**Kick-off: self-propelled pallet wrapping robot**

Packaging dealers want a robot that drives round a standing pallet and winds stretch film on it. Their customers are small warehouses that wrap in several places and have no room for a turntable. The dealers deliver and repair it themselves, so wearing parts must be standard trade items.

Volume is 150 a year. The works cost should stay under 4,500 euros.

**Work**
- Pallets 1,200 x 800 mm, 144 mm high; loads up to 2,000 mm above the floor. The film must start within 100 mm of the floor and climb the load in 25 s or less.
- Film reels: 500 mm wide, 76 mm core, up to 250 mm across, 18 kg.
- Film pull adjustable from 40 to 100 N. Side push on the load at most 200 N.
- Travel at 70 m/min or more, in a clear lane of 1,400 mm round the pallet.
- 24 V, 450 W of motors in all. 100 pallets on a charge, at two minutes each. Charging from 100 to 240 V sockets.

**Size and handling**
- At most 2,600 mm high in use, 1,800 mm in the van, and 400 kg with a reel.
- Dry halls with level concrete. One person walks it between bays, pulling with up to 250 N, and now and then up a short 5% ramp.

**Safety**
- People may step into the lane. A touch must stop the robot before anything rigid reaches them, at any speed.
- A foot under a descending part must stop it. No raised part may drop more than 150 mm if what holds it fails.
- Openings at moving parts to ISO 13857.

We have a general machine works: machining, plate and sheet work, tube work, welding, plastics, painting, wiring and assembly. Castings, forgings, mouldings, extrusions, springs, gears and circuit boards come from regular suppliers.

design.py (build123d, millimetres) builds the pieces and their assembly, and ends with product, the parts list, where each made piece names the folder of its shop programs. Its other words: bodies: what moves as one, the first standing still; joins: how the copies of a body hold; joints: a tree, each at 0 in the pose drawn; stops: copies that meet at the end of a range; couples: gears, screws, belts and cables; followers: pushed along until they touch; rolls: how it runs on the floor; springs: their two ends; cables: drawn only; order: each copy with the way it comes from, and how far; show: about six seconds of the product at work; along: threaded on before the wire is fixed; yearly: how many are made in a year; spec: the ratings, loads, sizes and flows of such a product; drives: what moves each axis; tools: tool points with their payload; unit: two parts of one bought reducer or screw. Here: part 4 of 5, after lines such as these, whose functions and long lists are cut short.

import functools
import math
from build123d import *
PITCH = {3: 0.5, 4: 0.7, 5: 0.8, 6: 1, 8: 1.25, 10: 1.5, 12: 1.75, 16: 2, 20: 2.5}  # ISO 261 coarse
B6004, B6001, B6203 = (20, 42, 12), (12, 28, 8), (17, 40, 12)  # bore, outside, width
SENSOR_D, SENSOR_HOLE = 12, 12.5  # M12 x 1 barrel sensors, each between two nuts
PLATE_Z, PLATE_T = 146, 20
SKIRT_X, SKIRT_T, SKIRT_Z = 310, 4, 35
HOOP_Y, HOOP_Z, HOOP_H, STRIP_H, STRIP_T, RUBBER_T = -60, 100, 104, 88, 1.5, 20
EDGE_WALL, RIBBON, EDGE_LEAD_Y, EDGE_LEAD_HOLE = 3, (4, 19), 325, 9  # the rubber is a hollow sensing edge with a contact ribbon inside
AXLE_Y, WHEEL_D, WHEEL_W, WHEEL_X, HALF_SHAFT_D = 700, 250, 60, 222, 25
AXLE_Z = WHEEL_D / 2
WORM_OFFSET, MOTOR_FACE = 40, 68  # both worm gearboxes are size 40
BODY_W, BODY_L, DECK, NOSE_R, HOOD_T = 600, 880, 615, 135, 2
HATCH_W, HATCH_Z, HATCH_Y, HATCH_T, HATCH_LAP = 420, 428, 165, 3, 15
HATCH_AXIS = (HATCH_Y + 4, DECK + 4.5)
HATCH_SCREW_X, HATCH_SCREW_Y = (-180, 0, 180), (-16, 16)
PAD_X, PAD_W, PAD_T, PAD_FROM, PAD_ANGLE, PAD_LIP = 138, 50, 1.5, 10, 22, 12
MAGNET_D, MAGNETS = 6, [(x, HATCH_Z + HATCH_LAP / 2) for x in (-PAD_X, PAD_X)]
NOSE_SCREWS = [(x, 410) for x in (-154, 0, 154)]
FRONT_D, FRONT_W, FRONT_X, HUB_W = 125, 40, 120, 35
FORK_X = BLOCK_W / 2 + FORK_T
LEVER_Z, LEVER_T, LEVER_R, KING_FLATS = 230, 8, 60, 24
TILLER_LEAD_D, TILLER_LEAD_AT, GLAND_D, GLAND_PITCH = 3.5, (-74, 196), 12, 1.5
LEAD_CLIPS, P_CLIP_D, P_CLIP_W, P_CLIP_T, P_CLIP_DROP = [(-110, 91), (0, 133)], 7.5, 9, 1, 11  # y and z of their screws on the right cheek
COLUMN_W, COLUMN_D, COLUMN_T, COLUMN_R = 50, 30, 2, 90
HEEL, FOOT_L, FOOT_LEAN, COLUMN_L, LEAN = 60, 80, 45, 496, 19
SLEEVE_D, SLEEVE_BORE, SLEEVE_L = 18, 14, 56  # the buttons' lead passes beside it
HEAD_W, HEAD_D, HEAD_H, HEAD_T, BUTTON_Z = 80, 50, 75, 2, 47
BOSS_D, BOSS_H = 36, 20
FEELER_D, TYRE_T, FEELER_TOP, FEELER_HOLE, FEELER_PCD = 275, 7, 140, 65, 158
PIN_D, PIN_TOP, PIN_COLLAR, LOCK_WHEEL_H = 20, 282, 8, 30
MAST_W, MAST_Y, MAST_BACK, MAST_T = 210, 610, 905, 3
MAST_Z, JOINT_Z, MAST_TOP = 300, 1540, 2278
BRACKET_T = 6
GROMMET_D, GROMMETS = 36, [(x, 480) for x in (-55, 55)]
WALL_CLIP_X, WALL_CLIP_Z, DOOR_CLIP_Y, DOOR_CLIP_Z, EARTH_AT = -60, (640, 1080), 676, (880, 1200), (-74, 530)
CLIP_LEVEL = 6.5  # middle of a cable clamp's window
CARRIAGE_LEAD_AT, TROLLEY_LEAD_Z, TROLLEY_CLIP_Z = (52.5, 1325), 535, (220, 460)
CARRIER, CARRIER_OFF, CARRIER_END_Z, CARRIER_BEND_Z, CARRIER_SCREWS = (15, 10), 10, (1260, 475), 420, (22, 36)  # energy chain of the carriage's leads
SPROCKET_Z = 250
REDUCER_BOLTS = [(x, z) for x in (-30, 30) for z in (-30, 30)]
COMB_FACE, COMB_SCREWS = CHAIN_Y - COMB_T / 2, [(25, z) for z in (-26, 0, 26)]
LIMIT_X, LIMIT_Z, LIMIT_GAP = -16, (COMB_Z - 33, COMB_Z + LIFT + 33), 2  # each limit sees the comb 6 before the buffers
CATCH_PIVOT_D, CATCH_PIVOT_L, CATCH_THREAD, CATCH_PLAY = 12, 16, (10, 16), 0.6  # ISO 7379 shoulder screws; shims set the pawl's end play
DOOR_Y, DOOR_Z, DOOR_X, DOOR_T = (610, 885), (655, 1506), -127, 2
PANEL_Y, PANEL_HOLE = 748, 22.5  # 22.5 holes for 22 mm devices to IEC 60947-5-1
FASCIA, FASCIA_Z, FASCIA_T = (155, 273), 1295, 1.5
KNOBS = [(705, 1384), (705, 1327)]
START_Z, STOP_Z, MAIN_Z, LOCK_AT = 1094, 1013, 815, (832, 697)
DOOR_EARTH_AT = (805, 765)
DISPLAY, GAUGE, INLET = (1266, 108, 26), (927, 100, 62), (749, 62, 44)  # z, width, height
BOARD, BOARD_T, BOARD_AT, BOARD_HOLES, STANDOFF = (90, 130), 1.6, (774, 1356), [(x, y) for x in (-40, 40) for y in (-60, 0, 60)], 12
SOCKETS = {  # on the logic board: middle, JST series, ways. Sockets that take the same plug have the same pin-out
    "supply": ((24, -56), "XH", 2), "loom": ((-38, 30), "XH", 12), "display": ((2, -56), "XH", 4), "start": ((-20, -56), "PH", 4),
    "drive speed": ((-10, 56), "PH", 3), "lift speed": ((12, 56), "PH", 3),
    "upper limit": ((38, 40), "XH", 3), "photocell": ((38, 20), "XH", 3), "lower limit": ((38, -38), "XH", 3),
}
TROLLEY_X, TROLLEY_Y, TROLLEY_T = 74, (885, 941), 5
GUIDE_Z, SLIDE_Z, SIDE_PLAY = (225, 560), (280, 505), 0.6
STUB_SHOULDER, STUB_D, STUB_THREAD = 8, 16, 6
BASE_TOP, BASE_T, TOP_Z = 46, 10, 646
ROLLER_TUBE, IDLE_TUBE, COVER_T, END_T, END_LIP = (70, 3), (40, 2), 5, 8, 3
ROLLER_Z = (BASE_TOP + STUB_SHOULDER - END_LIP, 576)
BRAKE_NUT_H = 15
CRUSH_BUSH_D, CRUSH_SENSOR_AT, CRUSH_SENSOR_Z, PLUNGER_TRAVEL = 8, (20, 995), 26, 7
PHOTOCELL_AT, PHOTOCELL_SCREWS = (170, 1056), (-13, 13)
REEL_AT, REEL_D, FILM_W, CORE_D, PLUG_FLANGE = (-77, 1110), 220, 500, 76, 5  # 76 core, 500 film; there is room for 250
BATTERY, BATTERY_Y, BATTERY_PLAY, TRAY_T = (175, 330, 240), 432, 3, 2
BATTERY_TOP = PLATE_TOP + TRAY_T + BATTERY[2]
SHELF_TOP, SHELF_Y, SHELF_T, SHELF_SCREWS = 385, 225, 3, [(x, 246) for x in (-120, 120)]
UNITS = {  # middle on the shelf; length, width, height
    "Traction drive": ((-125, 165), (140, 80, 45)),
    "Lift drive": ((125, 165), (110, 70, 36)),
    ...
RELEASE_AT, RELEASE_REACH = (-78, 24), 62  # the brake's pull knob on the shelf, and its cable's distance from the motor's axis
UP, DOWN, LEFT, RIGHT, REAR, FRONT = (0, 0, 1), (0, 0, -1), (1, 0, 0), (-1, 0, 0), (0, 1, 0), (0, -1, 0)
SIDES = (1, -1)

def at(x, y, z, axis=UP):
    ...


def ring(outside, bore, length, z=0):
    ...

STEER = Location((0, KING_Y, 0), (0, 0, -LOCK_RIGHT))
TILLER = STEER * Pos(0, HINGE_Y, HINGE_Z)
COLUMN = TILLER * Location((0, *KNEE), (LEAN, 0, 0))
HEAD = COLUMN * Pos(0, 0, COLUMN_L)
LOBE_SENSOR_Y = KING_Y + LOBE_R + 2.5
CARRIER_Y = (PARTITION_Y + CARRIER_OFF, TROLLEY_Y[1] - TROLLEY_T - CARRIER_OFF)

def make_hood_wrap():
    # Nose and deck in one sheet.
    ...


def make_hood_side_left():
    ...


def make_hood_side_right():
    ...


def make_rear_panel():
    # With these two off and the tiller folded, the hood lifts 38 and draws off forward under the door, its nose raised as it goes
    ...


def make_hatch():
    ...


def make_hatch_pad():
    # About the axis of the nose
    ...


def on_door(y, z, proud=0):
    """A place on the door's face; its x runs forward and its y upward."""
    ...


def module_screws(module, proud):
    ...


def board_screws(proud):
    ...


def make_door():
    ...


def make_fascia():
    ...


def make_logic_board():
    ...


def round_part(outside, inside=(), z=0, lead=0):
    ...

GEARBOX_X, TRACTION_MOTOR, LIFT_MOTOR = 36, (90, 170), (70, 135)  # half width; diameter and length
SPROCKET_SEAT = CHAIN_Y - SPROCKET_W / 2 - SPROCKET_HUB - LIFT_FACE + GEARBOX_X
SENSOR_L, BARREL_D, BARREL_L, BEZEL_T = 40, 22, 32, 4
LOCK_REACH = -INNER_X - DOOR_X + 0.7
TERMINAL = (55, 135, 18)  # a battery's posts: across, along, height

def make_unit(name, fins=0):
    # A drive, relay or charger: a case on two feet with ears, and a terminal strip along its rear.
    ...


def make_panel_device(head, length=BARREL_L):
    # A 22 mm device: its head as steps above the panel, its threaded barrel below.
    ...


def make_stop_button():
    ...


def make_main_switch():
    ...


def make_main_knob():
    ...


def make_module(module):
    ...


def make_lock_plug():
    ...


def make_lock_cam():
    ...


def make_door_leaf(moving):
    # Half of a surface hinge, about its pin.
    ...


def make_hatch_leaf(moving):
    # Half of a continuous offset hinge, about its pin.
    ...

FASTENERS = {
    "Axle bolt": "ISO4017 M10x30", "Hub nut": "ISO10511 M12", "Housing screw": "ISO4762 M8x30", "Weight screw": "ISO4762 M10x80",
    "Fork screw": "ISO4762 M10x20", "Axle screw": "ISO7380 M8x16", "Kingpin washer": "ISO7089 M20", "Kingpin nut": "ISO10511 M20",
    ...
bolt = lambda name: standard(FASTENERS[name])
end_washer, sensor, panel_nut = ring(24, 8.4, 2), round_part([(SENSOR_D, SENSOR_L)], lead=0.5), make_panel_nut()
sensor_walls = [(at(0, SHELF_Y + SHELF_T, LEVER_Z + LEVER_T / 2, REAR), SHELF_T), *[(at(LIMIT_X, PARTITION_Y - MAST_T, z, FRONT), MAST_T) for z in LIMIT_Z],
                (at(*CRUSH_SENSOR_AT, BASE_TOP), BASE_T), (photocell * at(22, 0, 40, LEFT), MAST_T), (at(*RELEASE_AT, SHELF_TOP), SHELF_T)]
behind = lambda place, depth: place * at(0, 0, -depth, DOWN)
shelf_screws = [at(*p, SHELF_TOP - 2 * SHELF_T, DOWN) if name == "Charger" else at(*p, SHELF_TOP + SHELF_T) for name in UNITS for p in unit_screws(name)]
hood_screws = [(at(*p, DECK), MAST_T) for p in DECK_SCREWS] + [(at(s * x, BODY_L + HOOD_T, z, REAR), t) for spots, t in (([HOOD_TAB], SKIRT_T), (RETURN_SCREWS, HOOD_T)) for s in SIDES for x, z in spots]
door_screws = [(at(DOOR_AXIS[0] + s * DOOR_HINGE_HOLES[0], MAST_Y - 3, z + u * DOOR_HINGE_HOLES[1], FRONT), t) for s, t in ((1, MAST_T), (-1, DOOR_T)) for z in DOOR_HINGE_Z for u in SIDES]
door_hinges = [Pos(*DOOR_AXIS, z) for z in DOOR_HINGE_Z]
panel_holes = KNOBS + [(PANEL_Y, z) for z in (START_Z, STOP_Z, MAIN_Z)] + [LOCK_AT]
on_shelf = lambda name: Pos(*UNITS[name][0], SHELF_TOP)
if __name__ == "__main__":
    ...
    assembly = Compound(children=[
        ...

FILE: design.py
        on_shelf("Charger") * Location((0, 0, -SHELF_T), (0, 180, 0)) * make_unit("Charger", 14),  # Charger-1
        *[place * bolt("Unit screw") for place in shelf_screws],  # Unit screw
        *[place * bolt("Shelf nut") for place in [behind(screw, 2 * SHELF_T) for screw in shelf_screws] + [at(x, HOOD_T + SHELF_T, z, REAR) for x, z in NOSE_SCREWS]],  # Shelf nut
        at(0, LOBE_SENSOR_Y, LEVER_Z + LEVER_T / 2, REAR) * sensor,  # Steering sensor-1
        Pos(*RELEASE_AT, SHELF_TOP - SENSOR_L + 10) * sensor,  # Release sleeve-1
        Pos(*RELEASE_AT, SHELF_TOP + 10) * round_part([(8, 18), (25, 12)], lead=1),  # Release knob-1
        *[place * bolt("Sensor nut") for face, t in sensor_walls for place in (face, face * at(0, 0, -t, DOWN))],  # Sensor nut

        Location() * make_hood_wrap(),  # Hood wrap-1
        Location() * make_hood_side_left(),  # Hood side left-1
        Location() * make_hood_side_right(),  # Hood side right-1
        *[at(x, 0, z, FRONT) * bolt("Nose screw") for x, z in NOSE_SCREWS],  # Nose screw
        *[Location((0, BODY_L + HOOD_T / 2, 0), (0, 0, 90 - 90 * s)) * make_rear_panel() for s in SIDES],  # Rear panel
        *[place * bolt("Hood screw") for place, _ in hood_screws],  # Hood screw
        *[behind(place, HOOD_T + t) * bolt("Hood nut") for place, t in hood_screws],  # Hood nut
        Location() * make_hatch(),  # Hatch-1
        *[Location((s * PAD_X, NOSE_R, DECK - NOSE_R), (-PAD_FROM, 0, 0)) * make_hatch_pad() for s in SIDES],  # Hatch pad
        *[at(x, 0, z, FRONT) * round_part([(MAGNET_D, HATCH_T)], lead=0.2) for x, z in MAGNETS],  # Hatch magnet
        Pos(0, *HATCH_AXIS) * make_hatch_leaf(False),  # Hatch hinge-1
        Pos(0, *HATCH_AXIS) * make_hatch_leaf(True),  # Hatch hinge leaf-1
        *[at(x, HATCH_AXIS[0] + HATCH_SCREW_Y[0], HATCH_AXIS[1]) * bolt("Hatch screw") for x in HATCH_SCREW_X],  # Hatch screw
        *[at(x, HATCH_AXIS[0] + HATCH_SCREW_Y[0], DECK, DOWN) * bolt("Hatch washer") for x in HATCH_SCREW_X],  # Hatch washer
        *[at(x, HATCH_AXIS[0] + HATCH_SCREW_Y[0], DECK - 0.8, DOWN) * bolt("Hatch nut") for x in HATCH_SCREW_X],  # Hatch nut
        *[at(x, HATCH_AXIS[0] + HATCH_SCREW_Y[1], DECK + 1.5) * bolt("Hatch hinge screw") for x in HATCH_SCREW_X],  # Hatch hinge screw
        *[at(x, HATCH_AXIS[0] + HATCH_SCREW_Y[1], DECK - HOOD_T, DOWN) * bolt("Hatch hinge nut") for x in HATCH_SCREW_X],  # Hatch hinge nut

        Location() * make_door(),  # Door-1
        Location() * make_fascia(),  # Fascia-1
        *[hinge * make_door_leaf(False) for hinge in door_hinges],  # Door hinge
        *[hinge * make_door_leaf(True) for hinge in door_hinges],  # Door hinge leaf
        *[place * bolt("Door hinge screw") for place, _ in door_screws],  # Door hinge screw
        *[behind(place, 3 + t) * bolt("Door hinge nut") for place, t in door_screws],  # Door hinge nut
        *[on_door(*p, FASCIA_T) * make_panel_device([(27, 3), (21, 13)]) for p in KNOBS],  # Speed knob
        on_door(PANEL_Y, START_Z) * make_panel_device([(29, 7), (22, 3)]),  # Start button-1
        on_door(PANEL_Y, STOP_Z) * ring(54, PANEL_HOLE, 1),  # Stop collar-1
        on_door(PANEL_Y, STOP_Z, 1) * make_stop_button(),  # Stop button-1
        on_door(PANEL_Y, MAIN_Z) * make_main_switch(),  # Main switch-1
        on_door(PANEL_Y, MAIN_Z, BEZEL_T) * make_main_knob(),  # Main knob-1
        on_door(PANEL_Y, DISPLAY[0], FASCIA_T) * make_module(DISPLAY),  # Display-1
        on_door(PANEL_Y, GAUGE[0]) * make_module(GAUGE),  # Battery gauge-1
        on_door(PANEL_Y, INLET[0]) * make_module(INLET),  # Mains inlet-1
        *[place * bolt("Module screw") for module, proud in ((DISPLAY, FASCIA_T), (GAUGE, 0), (INLET, 0)) for place in module_screws(module, proud + BEZEL_T)],  # Module screw
        *[behind(place, DOOR_T) * bolt("Module nut") for module in (DISPLAY, GAUGE, INLET) for place in module_screws(module, 0)],  # Module nut
        on_door(*LOCK_AT) * round_part([(BARREL_D, LOCK_REACH - 0.2), (28, 3)], [(15.1, LOCK_REACH + 2.8)], 0.2 - LOCK_REACH, 0.3),  # Lock barrel-1
        on_door(*LOCK_AT) * make_lock_plug(),  # Lock plug-1
        on_door(*LOCK_AT, -LOCK_REACH) * make_lock_cam(),  # Lock cam-1
        on_door(*LOCK_AT, -LOCK_REACH - 2) * Rot(180, 0, 0) * bolt("Cam screw"),  # Cam screw-1
        *[on_door(*p, -DOOR_T) * Rot(180, 0, 0) * panel_nut for p in panel_holes],  # Panel nut
        *[place * Rot(180, 0, 0) * bolt("Standoff") for place in board_screws(0)],  # Standoff
        on_door(*BOARD_AT, -STANDOFF) * Rot(0, 180, 0) * make_logic_board(),  # Logic board-1
        *[place * Rot(180, 0, 0) * bolt("Board screw") for place in board_screws(-STANDOFF - BOARD_T)],  # Board screw
    ])


# ---------------------------------------------------------------- product
def c(name, *numbers):
    """Copies by name: c("Grip", 1, 2), or c("Fork screw", range(1, 5)); the first if no number is given."""
    return [f"{name}-{n}" for group in numbers or (1,) for n in (group if isinstance(group, range) else (group,))]


def every(name, count):
    return c(name, range(1, count + 1))


def one(*names):
    return [f"{name}-1" for name in names]


def world(frame, x=0, y=0, z=0):
    return list((frame * Pos(x, y, z)).position)


def heading(frame, way):
    return list((Location((0, 0, 0), frame.orientation) * Pos(*way)).position)


def put(copies, way=None, travel=60, **more):
    return {"put": [copies] if isinstance(copies, str) else copies, **({"from": list(way), "travel": travel} if way else {}), **more}


def group(name, *steps):
    return {"group": name, "steps": list(steps)}


def clinched(sheet, nuts, way):
    return group(f"{sheet} with nuts", put(f"{sheet}-1"), put(nuts, way, 20))


def made(material, finish, *names, **more):
    return {name: {"folder": name.lower().replace(" ", "_"), "material": material, "finish": finish, **more} for name in names}


def bought(what, finish, grams, *threads, **more):
    return {"bought": what, "finish": finish, "grams": grams, **({"threads": list(threads)} if threads else {}), **more}


def thread(male, d, start, end, pitch=None):
    point = lambda p: list(p) if isinstance(p, tuple) else [0, 0, p]
    return {"male": male, "d": d, "pitch": pitch or PITCH[d], "from": point(start), "to": point(end)}


def hinge(name, on, place, axis, **more):
    return {"name": name, "type": "hinge", "on": on, "moves": name, "at": list(place), "axis": list(axis), **more}


def pairs(how, first, second):
    """Joins: each of the first with its fellow among the second, or with the only one."""
    return [[a, second[k * len(second) // len(first)], how] for k, a in enumerate(first)]


BLUE, ORANGE, BLACK, ZINC, DARK = "#2f55b0 paint", "#f9552c paint", "black plastic", "zinc steel", "#1d2438 paint"
STEEL, STRONG, SHEET, TURNED, ALUMINIUM = "mild steel S235", "structural steel S355", "steel DC01", "free-cutting steel 11SMnPb30", "aluminium 6061-T6"
AXLE_UNIT = "transaxle: worm gearbox 30:1 with differential, motor 24 V 300 W 3000 rpm, spring brake 24 V 4 N m"
LIFT_UNIT = "gearmotor: self-locking worm reducer 100:1, motor 24 V 150 W 2500 rpm"
EDGE_UNIT = "sensing edge to ISO 13856-2, 24 V: hollow EPDM profile 104 x 20, cut to 1830, with a contact ribbon and a lead at each end"
CRUSH_UNIT = "plunger limit switch M12 x 1, 24 V 2 A, normally closed, positive opening after 2, travel 7"
RELEASE_UNIT = "pull knob with twist lock, M12 x 1, and Bowden cable 1.2 m"
BARREL, FINE = thread(True, BARREL_D, 0, -BARREL_L + 8, 1.5), thread(True, SENSOR_D, 0, SENSOR_L, 1)
S_LEFT, S_RIGHT, S_REAR = (heading(STEER, way) for way in (LEFT, RIGHT, REAR))
H_UP, H_FRONT, H_REAR = (heading(HEAD, way) for way in (UP, FRONT, REAR))
WAYS, S_WAYS = (LEFT, RIGHT), (S_LEFT, S_RIGHT)
GUIDES = [(s, z) for s in SIDES for z in GUIDE_Z]


def fit_sensor(copy, n, way, travel=50):
    """A barrel sensor, and a nut on it from each side of its wall."""
    return [put(copy, way, travel), put(c("Sensor nut", 2 * n - 1), way, travel), put(c("Sensor nut", 2 * n), [-v for v in way], travel)]


def wrapping(way, height):
    """Where the idle wheels and rollers stand after the robot has driven so far and lifted the carriage so high."""
    turned = lambda length, d: round(360 * length / math.pi / d)
    return {"roll": way, "lift": height, "feeler": turned(way, FEELER_D), "brake roller": turned(way, ROLLER_TUBE[0] + 2 * COVER_T), "idle roller": -turned(way, IDLE_TUBE[0]),
            **dict.fromkeys(("reel", "upper plug"), -turned(way, REEL_D)), **dict.fromkeys(("front wheel 1", "front wheel 2"), turned(way, FRONT_D)),
            **{f"guide wheel {k}": turned(height, B6203[1]) * (1 if z == GUIDE_Z[0] else -1) for k, (_, z) in enumerate(GUIDES, 1)}}


def bearing(name, n):
    return [f"{name} bearing inner-{n}", f"{name} bearing outer-{n}"]


def cable(d, colour, *corners):
    """A cable along straight runs with round bends; a body's name holds for the corners after it."""
    body, spots = "frame", []
    for corner in corners:
        if isinstance(corner, str):
            body = corner
        else:
            spots.append((body, Vector(*corner)))
    ways = [(b[1] - a[1]).normalized() for a, b in zip(spots, spots[1:])]
    through = [(*spots[0], ways[0])]
    for (body, p), u, v in zip(spots[1:], ways, ways[1:]):
        ease = 3.2 * d * math.tan(math.radians(u.get_angle(v)) / 2)
        through += [(body, p - u * ease, u), (body, p + v * ease, v)] if ease > 0.5 else [(body, p, v)]
    through.append((*spots[-1], ways[-1]))
    return {"d": d, "finish": f"{colour} rubber", "through": [[body, [round(n, 2) for n in p], [round(n, 4) for n in u]] for body, p, u in through]}


def terminal(name, along=0):
    """A terminal on the step at the rear of a unit on the shelf."""
    (x, y), (_, width, height) = UNITS[name]
    return x + along, y + 0.4 * width, SHELF_TOP + 0.6 * height


def post(side, end):
    return side * (BATTERY[0] / 2 + TERMINAL[0]), BATTERY_Y + end * TERMINAL[1], BATTERY_TOP + TERMINAL[2]


def over(point, z):
    return point[0], point[1], z


def arch(d, colour, start, end, z):
    return cable(d, colour, start, over(start, z), over(end, z), end)


def to_socket(name, x):
    """From a plane inside the mast down into a socket of the logic board."""
    y, z = BOARD_AT[0] + SOCKETS[name][0][0], BOARD_AT[1] + SOCKETS[name][0][1]
    return (x, y, z), (DOOR_X + STANDOFF + BOARD_T, y, z)


def to_device(y, z, depth, x):
    """From a plane inside the mast to the back of a device in the door."""
    return (x, y, z), (DOOR_X + depth, y, z)


def panel_lead(d, name, y, z, depth, x):
    return cable(d, "grey", "door", *to_device(y, z, depth, x)[::-1], *to_socket(name, x))


def into_mast(start, z, side, dx, dz):
    """From a terminal, over the batteries, to a place in one of the mast's two grommets."""
    x, level = side * GROMMETS[1][0] + dx, GROMMETS[1][1] + dz
    return start, over(start, z), (x, 330, z), (x, 500, level), (x, MAST_Y + 45, level)


def up_the_wall(lane, low, high):
    """Through the clamps inside the mast's front wall; the lane is the place across a clamp."""
    return [(WALL_CLIP_X + lane, MAST_Y + MAST_T + CLIP_LEVEL, z) for z in (low, *[z for z in WALL_CLIP_Z if low < z < high], high)]


def over_the_hinge(lane, low):
    """From the upper wall clamp, in a slack bight, to the upper clamp on the door."""
    x, y = DOOR_X + DOOR_T + CLIP_LEVEL, DOOR_CLIP_Y + lane
    return *up_the_wall(lane, low, WALL_CLIP_Z[1] + 22), (WALL_CLIP_X + lane, y + 14, 1128), "door", (x, y, DOOR_CLIP_Z[1] - 28), (x, y, DOOR_CLIP_Z[1] + 28)


def looped_down(lane):
    """From the lower wall clamp, in a slack loop, down through the lower clamp on the door."""
    x, y = DOOR_X + DOOR_T + CLIP_LEVEL, DOOR_CLIP_Y + lane
    return *up_the_wall(lane, 590, 700), (WALL_CLIP_X + 8, y, 780), (WALL_CLIP_X + 8, y, 990), "door", (x, y, 990), (x, y, DOOR_CLIP_Z[0]), (x, y, DOOR_CLIP_Z[0] - 25)


def to_board(lane, name, x):
    return (WALL_CLIP_X + lane, 700, 1030), *over_the_hinge(lane, 1030), (x, DOOR_CLIP_Y + lane, 1265), *to_socket(name, x)


def energy_chain(x):
    """From the trolley's bracket down beside the guard and up to the partition's: 990 long, which serves the whole lift."""
    (fixed, moving), radius = CARRIER_Y, (CARRIER_Y[1] - CARRIER_Y[0]) / 2
    bend = [("carriage", (moving, CARRIER_BEND_Z), DOWN), ("carriage", (fixed + radius, CARRIER_BEND_Z - radius), FRONT), ("carriage", (fixed, CARRIER_BEND_Z), UP)]
    return [[body, [x, *spot], list(way)] for body, spot, way in [("carriage", (moving, CARRIER_END_Z[1]), DOWN), *bend, ("frame", (fixed, CARRIER_END_Z[0]), UP)]]


def carriage_lead(lane, colour, start, onward):
    """Through the trolley's grommet, the energy chain and the partition's grommet; the lane is its place across the chain."""
    x, z, (fixed, moving) = CARRIAGE_LEAD_AT[0] + lane, CARRIAGE_LEAD_AT[1], CARRIER_Y
    lead = cable(4, colour, "carriage", *start, (x, 964, TROLLEY_LEAD_Z), (x, moving, TROLLEY_LEAD_Z), (x, moving, CARRIER_END_Z[1]))
    rest = cable(4, colour, (x, fixed, CARRIER_END_Z[0]), (x, fixed, z), (x, 820 - 2 * lane, z), (x, 820 - 2 * lane, 1030), *onward)
    return {**lead, "through": lead["through"] + energy_chain(x)[1:-1] + rest["through"]}


MOTOR_CAP, CHARGER_Y = AXLE_Z + MOTOR_FACE + TRACTION_MOTOR[1], UNITS["Charger"][0][1] + UNITS["Charger"][1][1] / 2
FOOT, BESIDE_SLEEVE = TILLER * Rot(FOOT_LEAN, 0, 0), -(COLUMN_D / 2 - COLUMN_T + SLEEVE_D / 2) / 2
LIMIT_TAIL, PHOTOCELL_Z = COMB_FACE - LIMIT_GAP - SENSOR_L, TOP_Z + BRACKET_T + 40
EDGE_LEAD = [(SKIRT_X + STRIP_T + EDGE_WALL, EDGE_LEAD_Y, HOOP_Z), (288, EDGE_LEAD_Y, HOOP_Z), (288, EDGE_LEAD_Y, 205), (258, 280, 245)]
RELEASE_Y = AXLE_Y - WORM_OFFSET + RELEASE_REACH

# Rails
#   24 V 50 A: two 12 V batteries in series > battery plug > strip fuse > contactor > traction drive (40 A peak) and lift drive (15 A peak); 0 V returns through the plug
#   24 V 3 A: control fuse > main switch > terminal strip > safety relay and contactor coil; and main switch > battery gauge and logic board, which feeds display and sensors
#     and makes 5 V 0.1 A for itself and the two knobs; 0 V returns through the loom and the traction drive's signal lead. With the main switch off, the contactor is open and nothing draws
#   230 V 1.3 A: fused inlet > charger, which feeds 24 V 10 A in at the charging fuse; its 0 V and its inhibit go to the traction drive. Mast and door each have an earth stud
# Outputs
#   traction motor (13 A) and its spring brake (0.6 A): traction drive; lift motor (8 A): lift drive; both drives take speed and direction from the board through the loom
#   the traction drive is set to 50 m/min at most, and the board holds it to 25 while the steering sensor sees the lobe: 0.4 m/s2 at full lock, where 3.2 would tip the robot.
#     While the sensor sees the lobe, the board starts no lap
# Inputs of the board
#   two lift limits, start button and knobs by their own leads; steering sensor, tiller buttons and the safety relay's state through the terminal strip and the loom
# Stop circuit, which doesn't pass the board
#   stop button, crush switch and sensing edge, each on its own watched input of the safety relay > contactor coil. A trip or a broken lead cuts both drives:
#     the traction brake falls in, and the dead lift drive shorts its motor, which stops the carriage in 4. Only the start button's second contact resets the relay
#   to get clear: with the edge tripped, the start button holds the contactor in while it is pressed, and the relay passes only the BACK line;
#     with the crush switch tripped, or both, it passes only RAISE. The button must be let go before it can reset the relay. The stop button overrules it
CABLES = [
    # power
    arch(7, "black", post(1, 1), post(-1, 1), 452),
    arch(7, "red", post(1, -1), terminal("Battery plug", 10), 470),
    cable(7, "black", post(-1, -1), over(post(-1, -1), 452), (-80, 250, 452), (110, 250, 452), over(terminal("Battery plug", 1), 452), terminal("Battery plug", 1)),
    arch(7, "red", terminal("Battery plug", -20), terminal("Fuse holder", 22), 432),
    arch(7, "red", terminal("Fuse holder", -22), terminal("Contactor", 20), 452),
    arch(7, "red", terminal("Contactor", -20), terminal("Traction drive", 60), 472),
    arch(7, "red", terminal("Contactor", 6), terminal("Lift drive", -45), 484),
    arch(7, "black", terminal("Traction drive", 45), terminal("Battery plug", 20), 498),
    arch(7, "black", terminal("Lift drive", 10), terminal("Battery plug", -10), 440),
    # motors and brake
    cable(9, "black", *into_mast(terminal("Traction drive", -20), 520, 1, -5, 5), (88, 660, 430), (88, 660, MOTOR_CAP - 18), (TRACTION_MOTOR[0] / 2 + 5, 660, MOTOR_CAP - 18)),
    cable(5, "grey", *into_mast(terminal("Traction drive", -40), 506, 1, -2, -9), (20, 655, 450), (20, 655, MOTOR_CAP + 36)),
    cable(7, "black", *into_mast(terminal("Lift drive", -10), 485, 1, 8, 0), (63, 730, 500), (58, 819, 500), (58, 819, SPROCKET_Z + MOTOR_FACE + LIFT_MOTOR[1])),
    # the brake's hand release: Bowden sheath and its wire
    cable(5, "black", (*RELEASE_AT, SHELF_TOP - SENSOR_L + 10), (*RELEASE_AT, 300), (-240, 60, 300), (-240, RELEASE_Y, MOTOR_CAP - 18), (0, RELEASE_Y, MOTOR_CAP - 18), (0, RELEASE_Y, MOTOR_CAP)),
    cable(1.5, "grey", (0, RELEASE_Y, MOTOR_CAP), (0, RELEASE_Y, MOTOR_CAP + 30)),
    # control wiring on the shelf
    arch(5, "grey", terminal("Safety relay", 30), terminal("Contactor", -7), 486),
    arch(5, "grey", terminal("Safety relay", 15), terminal("Terminal strip", -21), 452),
    arch(4, "grey", terminal("Traction drive", 25), terminal("Terminal strip", -15), 462),
    arch(4, "grey", terminal("Lift drive", -30), terminal("Terminal strip", 14), 446),
    cable(4, "grey", (0, LOBE_SENSOR_Y + SENSOR_L, LEVER_Z + LEVER_T / 2), (0, 263, LEVER_Z + LEVER_T / 2), (17, 263, 430), over(terminal("Terminal strip", 9), 430), terminal("Terminal strip", 9)),
    *[cable(4, "black", *[(s * x, *rest) for x, *rest in EDGE_LEAD], (s * EDGE_LEAD[-1][0], 125, z), over(terminal("Safety relay", along), z), terminal("Safety relay", along))
      for s, along, z in ((1, 0, 510), (-1, -30, 450))],
    # tiller buttons: down inside the column, back through two clips on the fork, and in a short loop beside the kingpin to the base plate's gland
    cable(TILLER_LEAD_D, "black", "tiller", *[world(HEAD, 0, y, z) for y, z in ((BARREL_L - 6 - HEAD_D / 2, HEAD_T + BUTTON_Z), (14, HEAD_T + BUTTON_Z), (14, 22), (0, 10))], world(COLUMN),
          world(FOOT, 0, BESIDE_SLEEVE, 30), world(FOOT, 0, BESIDE_SLEEVE, -HEEL - 12), "steering", world(STEER, 0, -185, 54),
          *[world(STEER, -FORK_X - P_CLIP_D / 2, y + along, z - P_CLIP_DROP) for (y, z), run in zip(LEAD_CLIPS, ((-20, 0, 20), (-50, 0, 22))) for along in run],
          world(STEER, -78, 22, 108), "frame", *[(*TILLER_LEAD_AT, z) for z in (108, PLATE_Z, 290)], (2, 182, 310), (2, 182, 424), over(terminal("Terminal strip", 4), 424), terminal("Terminal strip", 4)),
    # charger
    cable(7, "black", (-6, CHARGER_Y, 358), (-6, 195, 358), *into_mast((-6, 195, 440), 466, -1, -9, -4)[1:], *looped_down(-21), (-75, DOOR_CLIP_Y - 21, 800), *to_device(PANEL_Y - 8, INLET[0], 24, -70)),
    cable(5, "red", (7, CHARGER_Y, 358), (7, 194, 358), (7, 194, 464), over(terminal("Fuse holder", 8), 464), terminal("Fuse holder", 8)),
    cable(5, "black", (-8, CHARGER_Y, 342), (0, 201, 342), (0, 201, 434), (-25, 235, 434), (-90, 235, 434), over(terminal("Traction drive", 35), 434), terminal("Traction drive", 35)),
    cable(4, "green", "door", *[(DOOR_X + DOOR_T + 3.35, DOOR_EARTH_AT[0], DOOR_EARTH_AT[1] + dz) for dz in (17, 34)], (-88, 795, 799), *to_device(PANEL_Y + 14, INLET[0] - 8, 24, -86)),
    cable(4, "green", (EARTH_AT[0], MAST_Y + MAST_T + 3.35, EARTH_AT[1] + 17), *looped_down(-14), (-92, DOOR_CLIP_Y - 4, 830), (-86, 700, 785), *to_device(PANEL_Y + 10, INLET[0] + 10, 24, -82)),
    # to the door: the main switch's feed and return, the stop button with the reset, and the loom
    cable(4, "red", *into_mast(terminal("Fuse holder", -5), 536, -1, 7.5, -7), *looped_down(21), (-66, DOOR_CLIP_Y + 45, 850), *to_device(PANEL_Y - 2, MAIN_Z + 7, BARREL_L, -66)),
    cable(5, "red", *into_mast(terminal("Terminal strip", -9), 476, -1, -6, 6), *looped_down(-8), (-76, DOOR_CLIP_Y + 20, 835), *to_device(PANEL_Y - 6, MAIN_Z, BARREL_L, -72)),
    cable(5, "yellow", *into_mast(terminal("Safety relay", -15), 492, -1, 0, -9), *over_the_hinge(-2, 590), (-62, DOOR_CLIP_Y - 2, 1250), (-62, 720, 1180), *to_device(PANEL_Y, STOP_Z, BARREL_L - 1, -62)),
    cable(9, "grey", *into_mast(terminal("Terminal strip", -1.5), 548, -1, 6, 2), *over_the_hinge(5.5, 590), (-66, DOOR_CLIP_Y + 5.5, 1290), *to_socket("loom", -66)),
    # in the door
    *[panel_lead(4, name, *knob, BARREL_L - FASCIA_T, x) for name, knob, x in zip(("drive speed", "lift speed"), KNOBS, (-80, -74))],
    panel_lead(4, "display", PANEL_Y + 20, DISPLAY[0], 24 - FASCIA_T, -88),
    panel_lead(4, "start", PANEL_Y, START_Z, BARREL_L, -80),
    cable(4, "yellow", "door", *to_device(PANEL_Y + 6, START_Z - 4, BARREL_L, -72)[::-1], *to_device(PANEL_Y + 6, STOP_Z + 4, BARREL_L - 1, -72)),
    panel_lead(5, "supply", PANEL_Y + 3, MAIN_Z - 5, BARREL_L, -52),
    cable(4, "grey", "door", *to_device(PANEL_Y + 6, MAIN_Z + 4, BARREL_L, -80)[::-1], *to_device(PANEL_Y + 30, GAUGE[0], 24, -80)),
    # lift and carriage
    cable(4, "grey", (LIMIT_X, LIMIT_TAIL, LIMIT_Z[0]), (LIMIT_X, 800, LIMIT_Z[0]), (LIMIT_X, 800, 1010), *to_board(12.2, "lower limit", -44)),
    # the upper limit's lead passes close to the mast's hinge, with a bight for the fold
    cable(4, "grey", (LIMIT_X, LIMIT_TAIL, LIMIT_Z[1]), (LIMIT_X, 800, LIMIT_Z[1]), (LIMIT_X, 660, JOINT_Z + 150), (LIMIT_X, 660, JOINT_Z - 70), (70, 680, JOINT_Z - 170), (LIMIT_X, 800, 1200),
          (LIMIT_X, 800, 1050), *to_board(16.2, "upper limit", -26)),
    {"d": CARRIER[1], "finish": BLACK, "through": energy_chain(CARRIAGE_LEAD_AT[0])},
    carriage_lead(2.1, "grey", [(*PHOTOCELL_AT, PHOTOCELL_Z), (120, PHOTOCELL_AT[1], PHOTOCELL_Z), (82, 950, 680), (82, 950, 580)], to_board(20.2, "photocell", -32)),
    carriage_lead(-2.1, "yellow", [(*CRUSH_SENSOR_AT, CRUSH_SENSOR_Z + SENSOR_L), (*CRUSH_SENSOR_AT, 100), *[(CRUSH_SENSOR_AT[0], TROLLEY_Y[1] + CLIP_LEVEL, z) for z in (160, *TROLLEY_CLIP_Z, 490)]],
                  [(50, 700, 580), *into_mast(terminal("Safety relay", -7), 528, 1, 5, 9.5)[::-1]]),
]

product = {
    "name": "Self-propelled pallet wrapping robot",
    "yearly": 150,
    "pieces": {
        **made(STEEL, ORANGE, "Base plate", "Skirt left", "Skirt right", "Bumper clamp", "Steering block", "Tiller column", "Tiller sleeve", "Head floor",
               "Tiller head", "Handlebar", "Feeler post", "Feeler bar", "Trolley", "Carriage rib", "Carriage top", "Crush knuckle", "Reel drag"),
        **made(STRONG, ORANGE, "Fork cheek", "Fork web", "Pawl keeper", "Feeler arm", "Carriage base"),
        **made("wear steel 450 HB", ORANGE, "Parking pawl", "Catch pawl"),
        **made(STRONG, ZINC, "Chain comb"),
        **made(STEEL, "black paint", "Nose weight"),
        **made(STEEL, ORANGE, "Feeler boss", threads=[thread(False, PIN_D, 0, BOSS_H)]),
        **made(STEEL, BLUE, "Lower mast left", "Lower mast right", "Upper mast left", "Upper mast right", "Lower partition", "Upper partition", "Mast flange", "Mast foot", "Deck angle",
               "Head bracket", "Tension lug", "Joint bar", "Trough strip"),
        **made(STEEL, DARK, "Lower rail", "Upper rail", "Rail splice"),
        **made(STEEL, ZINC, "Battery bar", "Shelf", "Axle sleeve", "Tiller rest", "Buffer post", "Steering lever", "Spring anchor", "Lift bracket", "Brake disc", "Photocell bracket"),
        **made(SHEET, BLUE, "Hood wrap", "Hood side left", "Hood side right", "Rear panel", "Mast cap", "Chain guard"),
        **made(SHEET, ORANGE, "Door"),
        **made(SHEET, "black paint", "Battery tray"),
        **made(TURNED, ZINC, "Lashing stud", "Kingpin housing", "Bearing spacer", "Lever spacer", "Pawl bush", "Stub axle", "Foot stub", "Brake roller end", "Idle roller end", "Crush bush"),
        **made(TURNED, ZINC, "Spring post", threads=[thread(True, 10, -3, -22)]),
        **made(TURNED, ZINC, "Feeler pin", threads=[thread(True, PIN_D, 14, PIN_TOP - FEELER_TOP), thread(True, 10, PIN_TOP - FEELER_TOP + 3, PIN_TOP - FEELER_TOP + 16)]),
        **made(TURNED, ZINC, "Top stub", threads=[thread(True, STUB_D, 30, TOP_Z - ROLLER_Z[1])]),
        **made(TURNED, "blackened steel", "Brake nut", threads=[thread(False, STUB_D, 0, BRAKE_NUT_H)]),
        **made("steel C45", ZINC, "Kingpin", "Idler axle"),
        **made("hardened shaft steel", "steel", "Front axle", "Reel spindle"),
        **made("spring steel", "black paint", "Bumper strip"),
        **made("spring steel", "blackened steel", "Steering spring", "Brake spring", "Reel spring"),
        **made("stainless steel 304", "steel", "Catch spring"),
        **made("rubber EPDM", "#45464c rubber", "Roller cover", "Steering buffer"),
        **made("aluminium 5052-H32", ORANGE, "Crush plate"),
        **made(ALUMINIUM, ORANGE, "Reel collar"),
        **made("PA6", "#f9552c plastic", "Feeler wheel"),
        **made(ALUMINIUM, "aluminium", "Brake roller", "Idle roller"),
        **made("aluminium 5052-H32", "#f2f0e6 paint", "Fascia"),
        **made("aluminium 5052-H32", "#a9aeac paint", "Hatch pad"),
        **made("acrylic", "#4d4748 plastic", "Hatch"),  # smoked
        **made("PA6", "#e8e4d4 plastic", "Core plug"),
        **made("acetal (POM)", "white plastic", "Slide pad"),
        **made("phenolic laminate", "#6b4a2b plastic", "Brake lining"),
        **made("FR4", "green", "Logic board"),
        **{name: {"bought": what, "finish": ZINC} for name, what in FASTENERS.items()},
        **{f"{name} bearing {half}": {"bought": f"BEARING {size}"} for name, size in (("Wheel", 6004), ("Feeler", 6004), ("Roller", 6001)) for half in ("inner", "outer")},
        "Guide bearing inner": bought("sealed ball bearing 6203", "steel", 22),
        "Guide bearing outer": bought("sealed ball bearing 6203", "steel", 43),
        **{name: bought("washer ISO 7093 M8", ZINC, 6) for name in ("Axle washer", "Feeler washer", "Sprocket washer")},
        "Thrust washer": bought("washer ISO 7093 M5", ZINC, 1.5),
        "Hub washer": bought("washer ISO 7093 M12", ZINC, 22),
        "Transaxle": bought(AXLE_UNIT, "aluminium", 4200),
        "Half shaft left": bought(AXLE_UNIT, "steel", 1200, thread(True, 12, WHEEL_X + WHEEL_W, WHEEL_X + WHEEL_W + 21)),
        "Half shaft right": bought(AXLE_UNIT, "steel", 1600, thread(True, 12, WHEEL_X + WHEEL_W, WHEEL_X + WHEEL_W + 21)),
        "Traction motor": bought(AXLE_UNIT, "black paint", 2600),
        "Traction rotor": bought(AXLE_UNIT, "copper", 1900),
        "Traction brake": bought(AXLE_UNIT, ZINC, 900),
        "Lift reducer": bought(LIFT_UNIT, "aluminium", 1500, *[thread(False, 8, (GEARBOX_X, y, z), (GEARBOX_X - 16, y, z)) for y, z in REDUCER_BOLTS]),
        "Lift shaft": bought(LIFT_UNIT, "steel", 800, thread(False, 8, SPROCKET_SEAT + 26.7, SPROCKET_SEAT + 6.7)),
        "Lift motor": bought(LIFT_UNIT, "black paint", 1400),
        "Lift rotor": bought(LIFT_UNIT, "copper", 900),
        "Wheel key": bought("parallel key DIN 6885 A 8 x 7 x 45", "steel", 19),
        "Sprocket key": bought("parallel key DIN 6885 A 6 x 6 x 20", "steel", 5),
        "Rear hub": bought("drive wheel 250 x 60, keyed bore 25, 400 kg", "grey paint", 2900),
        "Rear tyre": bought("drive wheel 250 x 60, keyed bore 25, 400 kg", "#3a3b3e rubber", 1500),
        "Front hub": bought("polyurethane wheel 125 x 40 for two 6004, 250 kg", "#2b2d30 paint", 520),
        "Front tyre": bought("polyurethane wheel 125 x 40 for two 6004, 250 kg", "#55606c rubber", 240),
        "Feeler tyre": bought("endless stretch-on rubber tyre 29 x 7 for a 260 wheel", "#45464c rubber", 200, material="rubber NBR"),
        "Kingpin dowel": bought("spring pin ISO 8752 10 x 80", "blackened steel", 30),
        "Tiller disc pack": bought("stack of four disc springs DIN 2093 A 25", "blackened steel", 17),
        "Catch screw": bought("hexagon socket head shoulder screw ISO 7379 12 x 16, M10, class 12.9", "blackened steel", 38, thread(True, CATCH_THREAD[0], -CATCH_PIVOT_L, -CATCH_PIVOT_L - CATCH_THREAD[1])),
        "Catch shim": bought("shim washers DIN 988 12 x 18, about 2.4 in all", "steel", 3),
        "Catch pin": bought("grooved pin with neck DIN 1469 3 x 12", ZINC, 0.6),
        "Catch anchor pin": bought("grooved pin with neck DIN 1469 3 x 20", ZINC, 1),
        "Hatch magnet": bought("neodymium disc magnet 6 x 3, 7 N, epoxy coated", "black paint", 0.6),
        "Carrier bracket": bought("end bracket, sold with the energy chain 15 x 10, radius 28, 990 long", BLACK, 4, material="PA6"),
        "Release sleeve": bought(RELEASE_UNIT, ZINC, 25, FINE),
        "Release knob": bought(RELEASE_UNIT, "red plastic", 12),
        "Kingpin cup": bought("taper roller bearing 30206", "steel", 90),
        "Kingpin cone": bought("taper roller bearing 30206", "steel", 140),
        "Kingpin seal": bought("shaft seal 40 x 62 x 7", "black rubber", 20, material="rubber NBR"),
        "Lift buffer": bought("rubber buffer 20 x 20, stud M6 cut to 6", "black rubber", 14, thread(True, 6, 0, -BRACKET_T), material="rubber NR"),
        "Grommet": bought("grommet for a 36 hole", "black rubber", 5, material="rubber EPDM"),
        "Small grommet": bought("grommet for a 16 hole in 3 sheet", "black rubber", 2, material="rubber EPDM"),
        "Head grommet": bought("grommet for a 16 hole in 2 sheet", "black rubber", 2, material="rubber EPDM"),
        "Trolley grommet": bought("grommet for a 16 hole in 5 sheet", "black rubber", 2, material="rubber EPDM"),
        "Earth lug": bought("ring cable lug M5 for 2.5 mm2", "tin", 1, material="copper"),
        "Earth lock washer": bought("toothed lock washer DIN 6798 A M5", ZINC, 0.3),
        "Cable clamp": bought("self-adhesive flat cable clamp 52 x 9", "white plastic", 6, material="PA6"),
        "Lead clip": bought("rubber-lined steel cable clip, P form, for a 3.5 lead and an M4 screw", ZINC, 2),
        "Lead gland": {"bought": "GLAND M12", "finish": BLACK},
        "Tiller bush": bought("flanged bronze bush 12 x 14 x 15", "bronze", 10, material="phosphor bronze"),
        "Head cap": bought("ribbed tube cap 80 x 50", "#f9552c plastic", 16, material="LDPE"),
        "Grip": bought("handlebar grip 22 x 112", "#3a3b3e rubber", 35, material="rubber EPDM"),
        "Tiller button": bought("twin push button 22 mm, forward and back, 24 V", BLACK, 35, BARREL),
        "Tiller button cap": bought("twin push button 22 mm, forward and back, 24 V", "#dfe8ea plastic", 1),
        **{name: bought("ring nut M22 x 1.5", BLACK, 3, thread(False, BARREL_D, 0, 6, 1.5)) for name in ("Tiller button nut", "Panel nut")},
        "Lock wheel": bought("star handwheel 80, M20 through", BLACK, 130, thread(False, PIN_D, 0, LOCK_WHEEL_H)),
        "Feeler knob": bought("mushroom knob 46, M10", BLACK, 40, thread(False, 10, 0, 18)),
        "Thumb screw": bought("thumb screw M8 x 34", BLACK, 22, thread(True, 8, 0, 34)),
        "Drive sprocket": bought("sprocket 08B, 16 teeth, keyed bore 18", "blackened steel", 330),
        "Idler sprocket": bought("idler sprocket 08B, 16 teeth, with ball bearing", "blackened steel", 170),
        "Idler race": bought("idler sprocket 08B, 16 teeth, with ball bearing", "steel", 40),

        "Lift chain": bought("roller chain 08B-1, 317 links, the two at its ends riveted to the comb", "blackened steel", 2850),
        **{name: bought("surface hinge 60 x 44", "#23252b paint", 55) for name in ("Mast hinge", "Mast hinge leaf")},
        **{name: bought("surface hinge 44 x 38", "#23252b paint", 22) for name in ("Door hinge", "Door hinge leaf")},
        **{name: bought("continuous offset hinge 420 x 48", ORANGE, 150) for name in ("Hatch hinge", "Hatch hinge leaf")},
        "Lock barrel": bought("cam lock 22, grip 25", "chrome", 35, thread(True, BARREL_D, 0, -20, 1.5)),
        "Lock plug": bought("cam lock 22, grip 25", "chrome", 30, thread(False, 5, -LOCK_REACH - 1.8, 10.2 - LOCK_REACH)),
        "Lock cam": bought("cam 38 for a cam lock", ZINC, 10),
        "Film reel": bought("reel of stretch film, 500 wide, 23 um, on a 76 core", "#d9dde0 plastic", 15000, prop=True),
        "Battery": bought("traction battery 12 V 105 Ah, sealed gel lead-acid", "#55585c plastic", 33000),
        "Battery pad": bought("self-adhesive foam rubber strip 15 x 4, cut to 300", "black rubber", 3, material="foam"),
        "Traction drive": bought("reversing DC drive 24 V 40 A with brake output", "aluminium", 450),
        "Lift drive": bought("reversing DC drive 24 V 15 A with its own 20 A fuse, which shorts the motor when it stops or is dead", "aluminium", 260),
        "Contactor": bought("DC contactor 24 V 80 A", BLACK, 380),
        "Fuse holder": bought("fuse holder with a 50 A strip fuse, a 15 A charging fuse and a 3 A control fuse", BLACK, 90),
        "Battery plug": bought("keyed two-pole battery plug and socket 50 A", "red plastic", 80),
        "Safety relay": bought("safety relay 24 V 6 A with three watched inputs, manual reset and hold-to-run override", "yellow plastic", 200),
        "Terminal strip": bought("terminal strip, 20 ways, with keyed plugs", "grey plastic", 90),
        "Charger": bought("battery charger 24 V 10 A, 100 to 240 V input, double insulated, with drive inhibit", "aluminium", 1500),
        "Bumper rubber": bought(EDGE_UNIT, "#45464c rubber", 1760, material="rubber EPDM"),
        "Bumper switch": bought(EDGE_UNIT, "green plastic", 150),
        **{name: bought("inductive sensor M12 x 1, 24 V, range 4", "nickel", 25, FINE) for name in ("Limit sensor", "Steering sensor")},
        "Crush sensor": bought(CRUSH_UNIT, "nickel", 25, FINE),
        "Crush plunger": bought(CRUSH_UNIT, "steel", 3),
        "Photocell": bought("diffuse photocell M12 x 1, 24 V, 1 m", "nickel", 25, FINE),
        "Speed knob": bought("potentiometer 10 k with knob, 22 mm", BLACK, 30, BARREL),
        "Start button": bought("lit push button 22 mm, 24 V, two contacts", "#e6e2b4 plastic", 25, BARREL),
        "Stop button": bought("emergency stop button 22 mm, twist to release, 24 V 6 A, normally closed", "#a81e22 plastic", 45, BARREL),
        "Stop collar": bought("backing plate for an emergency stop, 22 mm", "#f5b02e plastic", 3),
        "Main switch": bought("rotary main switch 24 V 16 A, 22 mm mount", "#f2eed8 plastic", 80, BARREL),
        "Main knob": bought("rotary main switch 24 V 16 A, 22 mm mount", "#4a2430 plastic", 15),
        "Display": bought("LED display with setting keys, serial, 24 V 1 W", BLACK, 45),
        "Battery gauge": bought("battery gauge and hour meter 24 V", "#e4e8ec plastic", 90),
        "Mains inlet": bought("mains inlet 100 to 240 V with flap and a 5 A fuse", "#f2eed8 plastic", 35),
    },
    "bodies": {
        "frame": one("Base plate"),
        **{f"{side} wheel": one(f"Half shaft {side}") + [f"{name}-{k}" for name in ("Wheel key", "Rear hub", "Rear tyre", "Hub washer", "Hub nut")] for k, side in ((1, "left"), (2, "right"))},
        "traction rotor": one("Traction rotor"),
        "steering": one("Steering block", "Kingpin", "Kingpin dowel", "Fork web", "Pawl keeper", "Front axle", "Lever spacer", "Steering lever", "Kingpin washer", "Kingpin nut", "Spring post", "Post nut",
                        "Tiller bolt", "Tiller disc pack", "Tiller washer", "Tiller nut", "Feeler arm", "Feeler post", "Feeler bar", "Feeler boss")
        + every("Kingpin cone", 2) + every("Fork cheek", 2) + every("Fork screw", 4) + every("Axle sleeve", 2) + every("Wheel bearing inner", 4) + every("Bearing spacer", 2) + every("Axle washer", 2)
        + every("Axle screw", 2) + every("Arm bolt", 3) + every("Tiller rest", 2) + every("Rest bolt", 2) + every("Rest nut", 2) + every("Lead clip", 2) + every("Clip screw", 2),
        **{f"front wheel {k}": c("Front hub", k) + c("Front tyre", k) + c("Wheel bearing outer", 2 * k - 1, 2 * k) for k in (1, 2)},
        "pawl": one("Parking pawl"),
        "tiller": one("Tiller column", "Tiller sleeve", "Head floor", "Head grommet", "Tiller head", "Head cap", "Tiller button", "Tiller button nut")
        + every("Tiller bush", 2) + every("Handlebar", 2) + every("Grip", 2) + every("Tiller button cap", 2),
        "feeler height": one("Feeler pin", "Feeler knob", "Feeler washer", "Feeler screw") + every("Feeler bearing inner", 2) + c("Bearing spacer", 3),
        "feeler lock": one("Lock wheel"),
        "feeler": one("Feeler wheel", "Feeler tyre") + every("Feeler bearing outer", 2),
        "sprocket": one("Lift shaft", "Sprocket key", "Drive sprocket", "Sprocket washer", "Sprocket screw"),
        "lift rotor": one("Lift rotor"),
        "idler": one("Idler sprocket"),
        "carriage": one("Trolley", "Trolley grommet", "Carriage base", "Carriage top", "Chain comb", "Brake lining", "Brake disc", "Torque pin", "Torque pin nut", "Reel spindle", "Spindle screw", "Reel drag", "Reel collar",
                        "Reel washer", "Reel spring", "Thumb screw", "Crush knuckle", "Crush sensor", "Catch anchor pin", "Catch spring", "Photocell bracket", "Photocell")
        + every("Carriage rib", 2) + every("Top screw", 2) + every("Top nut", 2) + every("Stub axle", 4) + every("Foot stub", 2) + every("Stub nut", 6) + every("Guide bearing inner", 4) + every("Slide pad", 4) + every("Pad screw", 4)
        + every("Roller bearing inner", 4) + every("Top stub", 2) + every("Stub screw", 2) + every("Comb screw", 3) + every("Comb nut", 3)
        + every("Catch screw", 2) + every("Catch shim", 2) + every("Catch nut", 2) + c("Carrier bracket", 2) + c("Carrier screw", 3, 4)
        + every("Thrust washer", 2) + every("Thrust screw", 2) + every("Crush bush", 2) + every("Crush screw", 2) + c("Cable clamp", 5, 6) + every("Photocell screw", 2) + c("Sensor nut", range(7, 11)) + one("Brake spring"),
        **{f"guide wheel {k}": c("Guide bearing outer", k) for k in range(1, 5)},
        "brake roller": one("Brake roller", "Roller cover") + every("Brake roller end", 2) + c("Roller bearing outer", 1, 2),
        "idle roller": one("Idle roller") + every("Idle roller end", 2) + c("Roller bearing outer", 3, 4),
        "brake nut": one("Brake nut"),
        "reel": one("Core plug", "Film reel"),
        "upper plug": c("Core plug", 2),
        "crush plate": one("Crush plate"),
        "crush switch": one("Crush plunger"),
        "fall catch": one("Catch pawl", "Catch pin"),
        "hatch": one("Hatch", "Hatch hinge leaf") + every("Hatch pad", 2) + every("Hatch magnet", 2) + every("Hatch screw", 3) + every("Hatch washer", 3) + every("Hatch nut", 3),
        "door": one("Door", "Fascia", "Start button", "Stop collar", "Stop button", "Main switch", "Main knob", "Display", "Battery gauge", "Mains inlet", "Lock barrel", "Logic board")
        + every("Door hinge leaf", 2) + c("Door hinge screw", range(5, 9)) + every("Speed knob", 2) + every("Module screw", 6) + every("Panel nut", 6) + every("Standoff", 6) + every("Board screw", 6) + c("Cable clamp", 3, 4)
        + c("Door hinge nut", range(5, 9)) + every("Module nut", 6) + [f"Earth {name}-2" for name in ("stud", "lock washer", "lug", "nut")],
        "door lock": one("Lock plug", "Lock cam", "Cam screw"),
    },
    "joins": [
        # MIG welds
        *pairs("weld", one("Lower mast right", "Lower partition", "Mast flange", "Lower rail", "Mast foot", "Deck angle"), one("Lower mast left")),
        *pairs("weld", one("Lower partition", "Mast flange", "Deck angle") + c("Lower rail", 2) + c("Mast foot", 2), one("Lower mast right")),
        *pairs("weld", one("Upper mast right", "Upper partition", "Head bracket", "Upper rail"), one("Upper mast left")),
        *pairs("weld", one("Upper partition", "Head bracket") + c("Upper rail", 2), one("Upper mast right")),
        *pairs("weld", one("Tension lug", "Trolley", "Feeler post", "Feeler bar", "Feeler boss"), one("Head bracket", "Carriage base", "Feeler arm", "Feeler post", "Feeler bar")),
        *[join for plate in one("Trolley", "Carriage base") for join in pairs("weld", every("Carriage rib", 2), [plate])],
        *pairs("weld", one("Hood side left", "Hood side right"), one("Hood wrap")),
        *pairs("weld", every("Joint bar", 2), one("Mast flange")),
        *pairs("weld", every("Rail splice", 2), every("Lower rail", 2)),
        *pairs("weld", one("Trough strip", "Crush knuckle", "Reel drag", "Pawl keeper"), one("Lower partition", "Trolley", "Carriage base", "Fork cheek")),
        *pairs("weld", every("Fork cheek", 2), one("Fork web")),
        *pairs("weld", one("Tiller sleeve", "Head floor"), one("Tiller column")),
        *pairs("weld", one("Head floor") + every("Handlebar", 2), one("Tiller head")),
        # contact adhesive or foam tape
        *pairs("glue", one("Bumper rubber", "Roller cover", "Fascia"), one("Bumper strip", "Brake roller", "Door")),
        *pairs("glue", every("Cable clamp", 6), one("Lower mast right", "Door", "Trolley")),
        *pairs("glue", every("Battery pad", 4), one("Battery tray", "Battery tray", "Shelf", "Battery tray")),
        *pairs("glue", every("Steering buffer", 2), every("Buffer post", 2)),
        # epoxy, good for 150 C
        *pairs("glue", one("Brake lining"), one("Brake disc")),
        *pairs("glue", every("Hatch pad", 2) + every("Hatch magnet", 2), one("Hatch")),
        # retaining compound
        *pairs("glue", every("Brake roller end", 2) + every("Idle roller end", 2), one("Brake roller", "Idle roller")),
        *pairs("glue", one("Kingpin"), one("Steering block")),
        *pairs("press", every("Kingpin cup", 2) + every("Kingpin seal", 2), one("Kingpin housing")),
        *pairs("press", one("Kingpin dowel", "Feeler tyre", "Catch pin", "Catch anchor pin"), one("Steering block", "Feeler wheel", "Catch pawl", "Trolley")),
        *pairs("press", one("Pawl dowel", "Head cap"), one("Base plate", "Tiller head")),
        *pairs("press", every("Tiller bush", 2), one("Tiller sleeve")),
        *pairs("press", every("Grip", 2), every("Handlebar", 2)),
        *pairs("press", every("Wheel bearing outer", 4), every("Front hub", 2)),
        *pairs("press", every("Feeler bearing outer", 2), one("Feeler wheel")),
        *pairs("press", every("Guide bearing inner", 4), every("Stub axle", 4)),
        *pairs("press", every("Roller bearing outer", 4), every("Brake roller end", 2) + every("Idle roller end", 2)),
        *pairs("press", c("Roller bearing inner", 2, 4), every("Top stub", 2)),
        # self-clinching nuts, studs and standoffs
        *pairs("press", every("Standoff", 6) + every("Module nut", 6) + c("Door hinge nut", range(5, 9)) + c("Earth stud", 2), one("Door")),
        *pairs("press", every("Door hinge nut", 4) + c("Earth stud", 1), one("Lower mast right")),
        *pairs("press", every("Mast hinge nut", 8), one("Lower mast left", "Lower mast right", "Upper mast left", "Upper mast right")),
        *pairs("press", every("Guard nut", 8) + every("Carrier nut", 2), one("Lower partition")),
        *pairs("press", c("Guard nut", range(9, 13)), one("Upper partition")),
        *pairs("press", every("Shelf nut", 19), one("Shelf")),
        *pairs("press", every("Hood nut", 8), one("Deck angle", "Deck angle", "Skirt left", "Skirt right", "Hood side left", "Hood side left", "Hood side right", "Hood side right")),
        *pairs("press", every("Hatch hinge nut", 3), one("Hood wrap")),
        *pairs("rests", one("Film reel"), one("Core plug")),
    ],
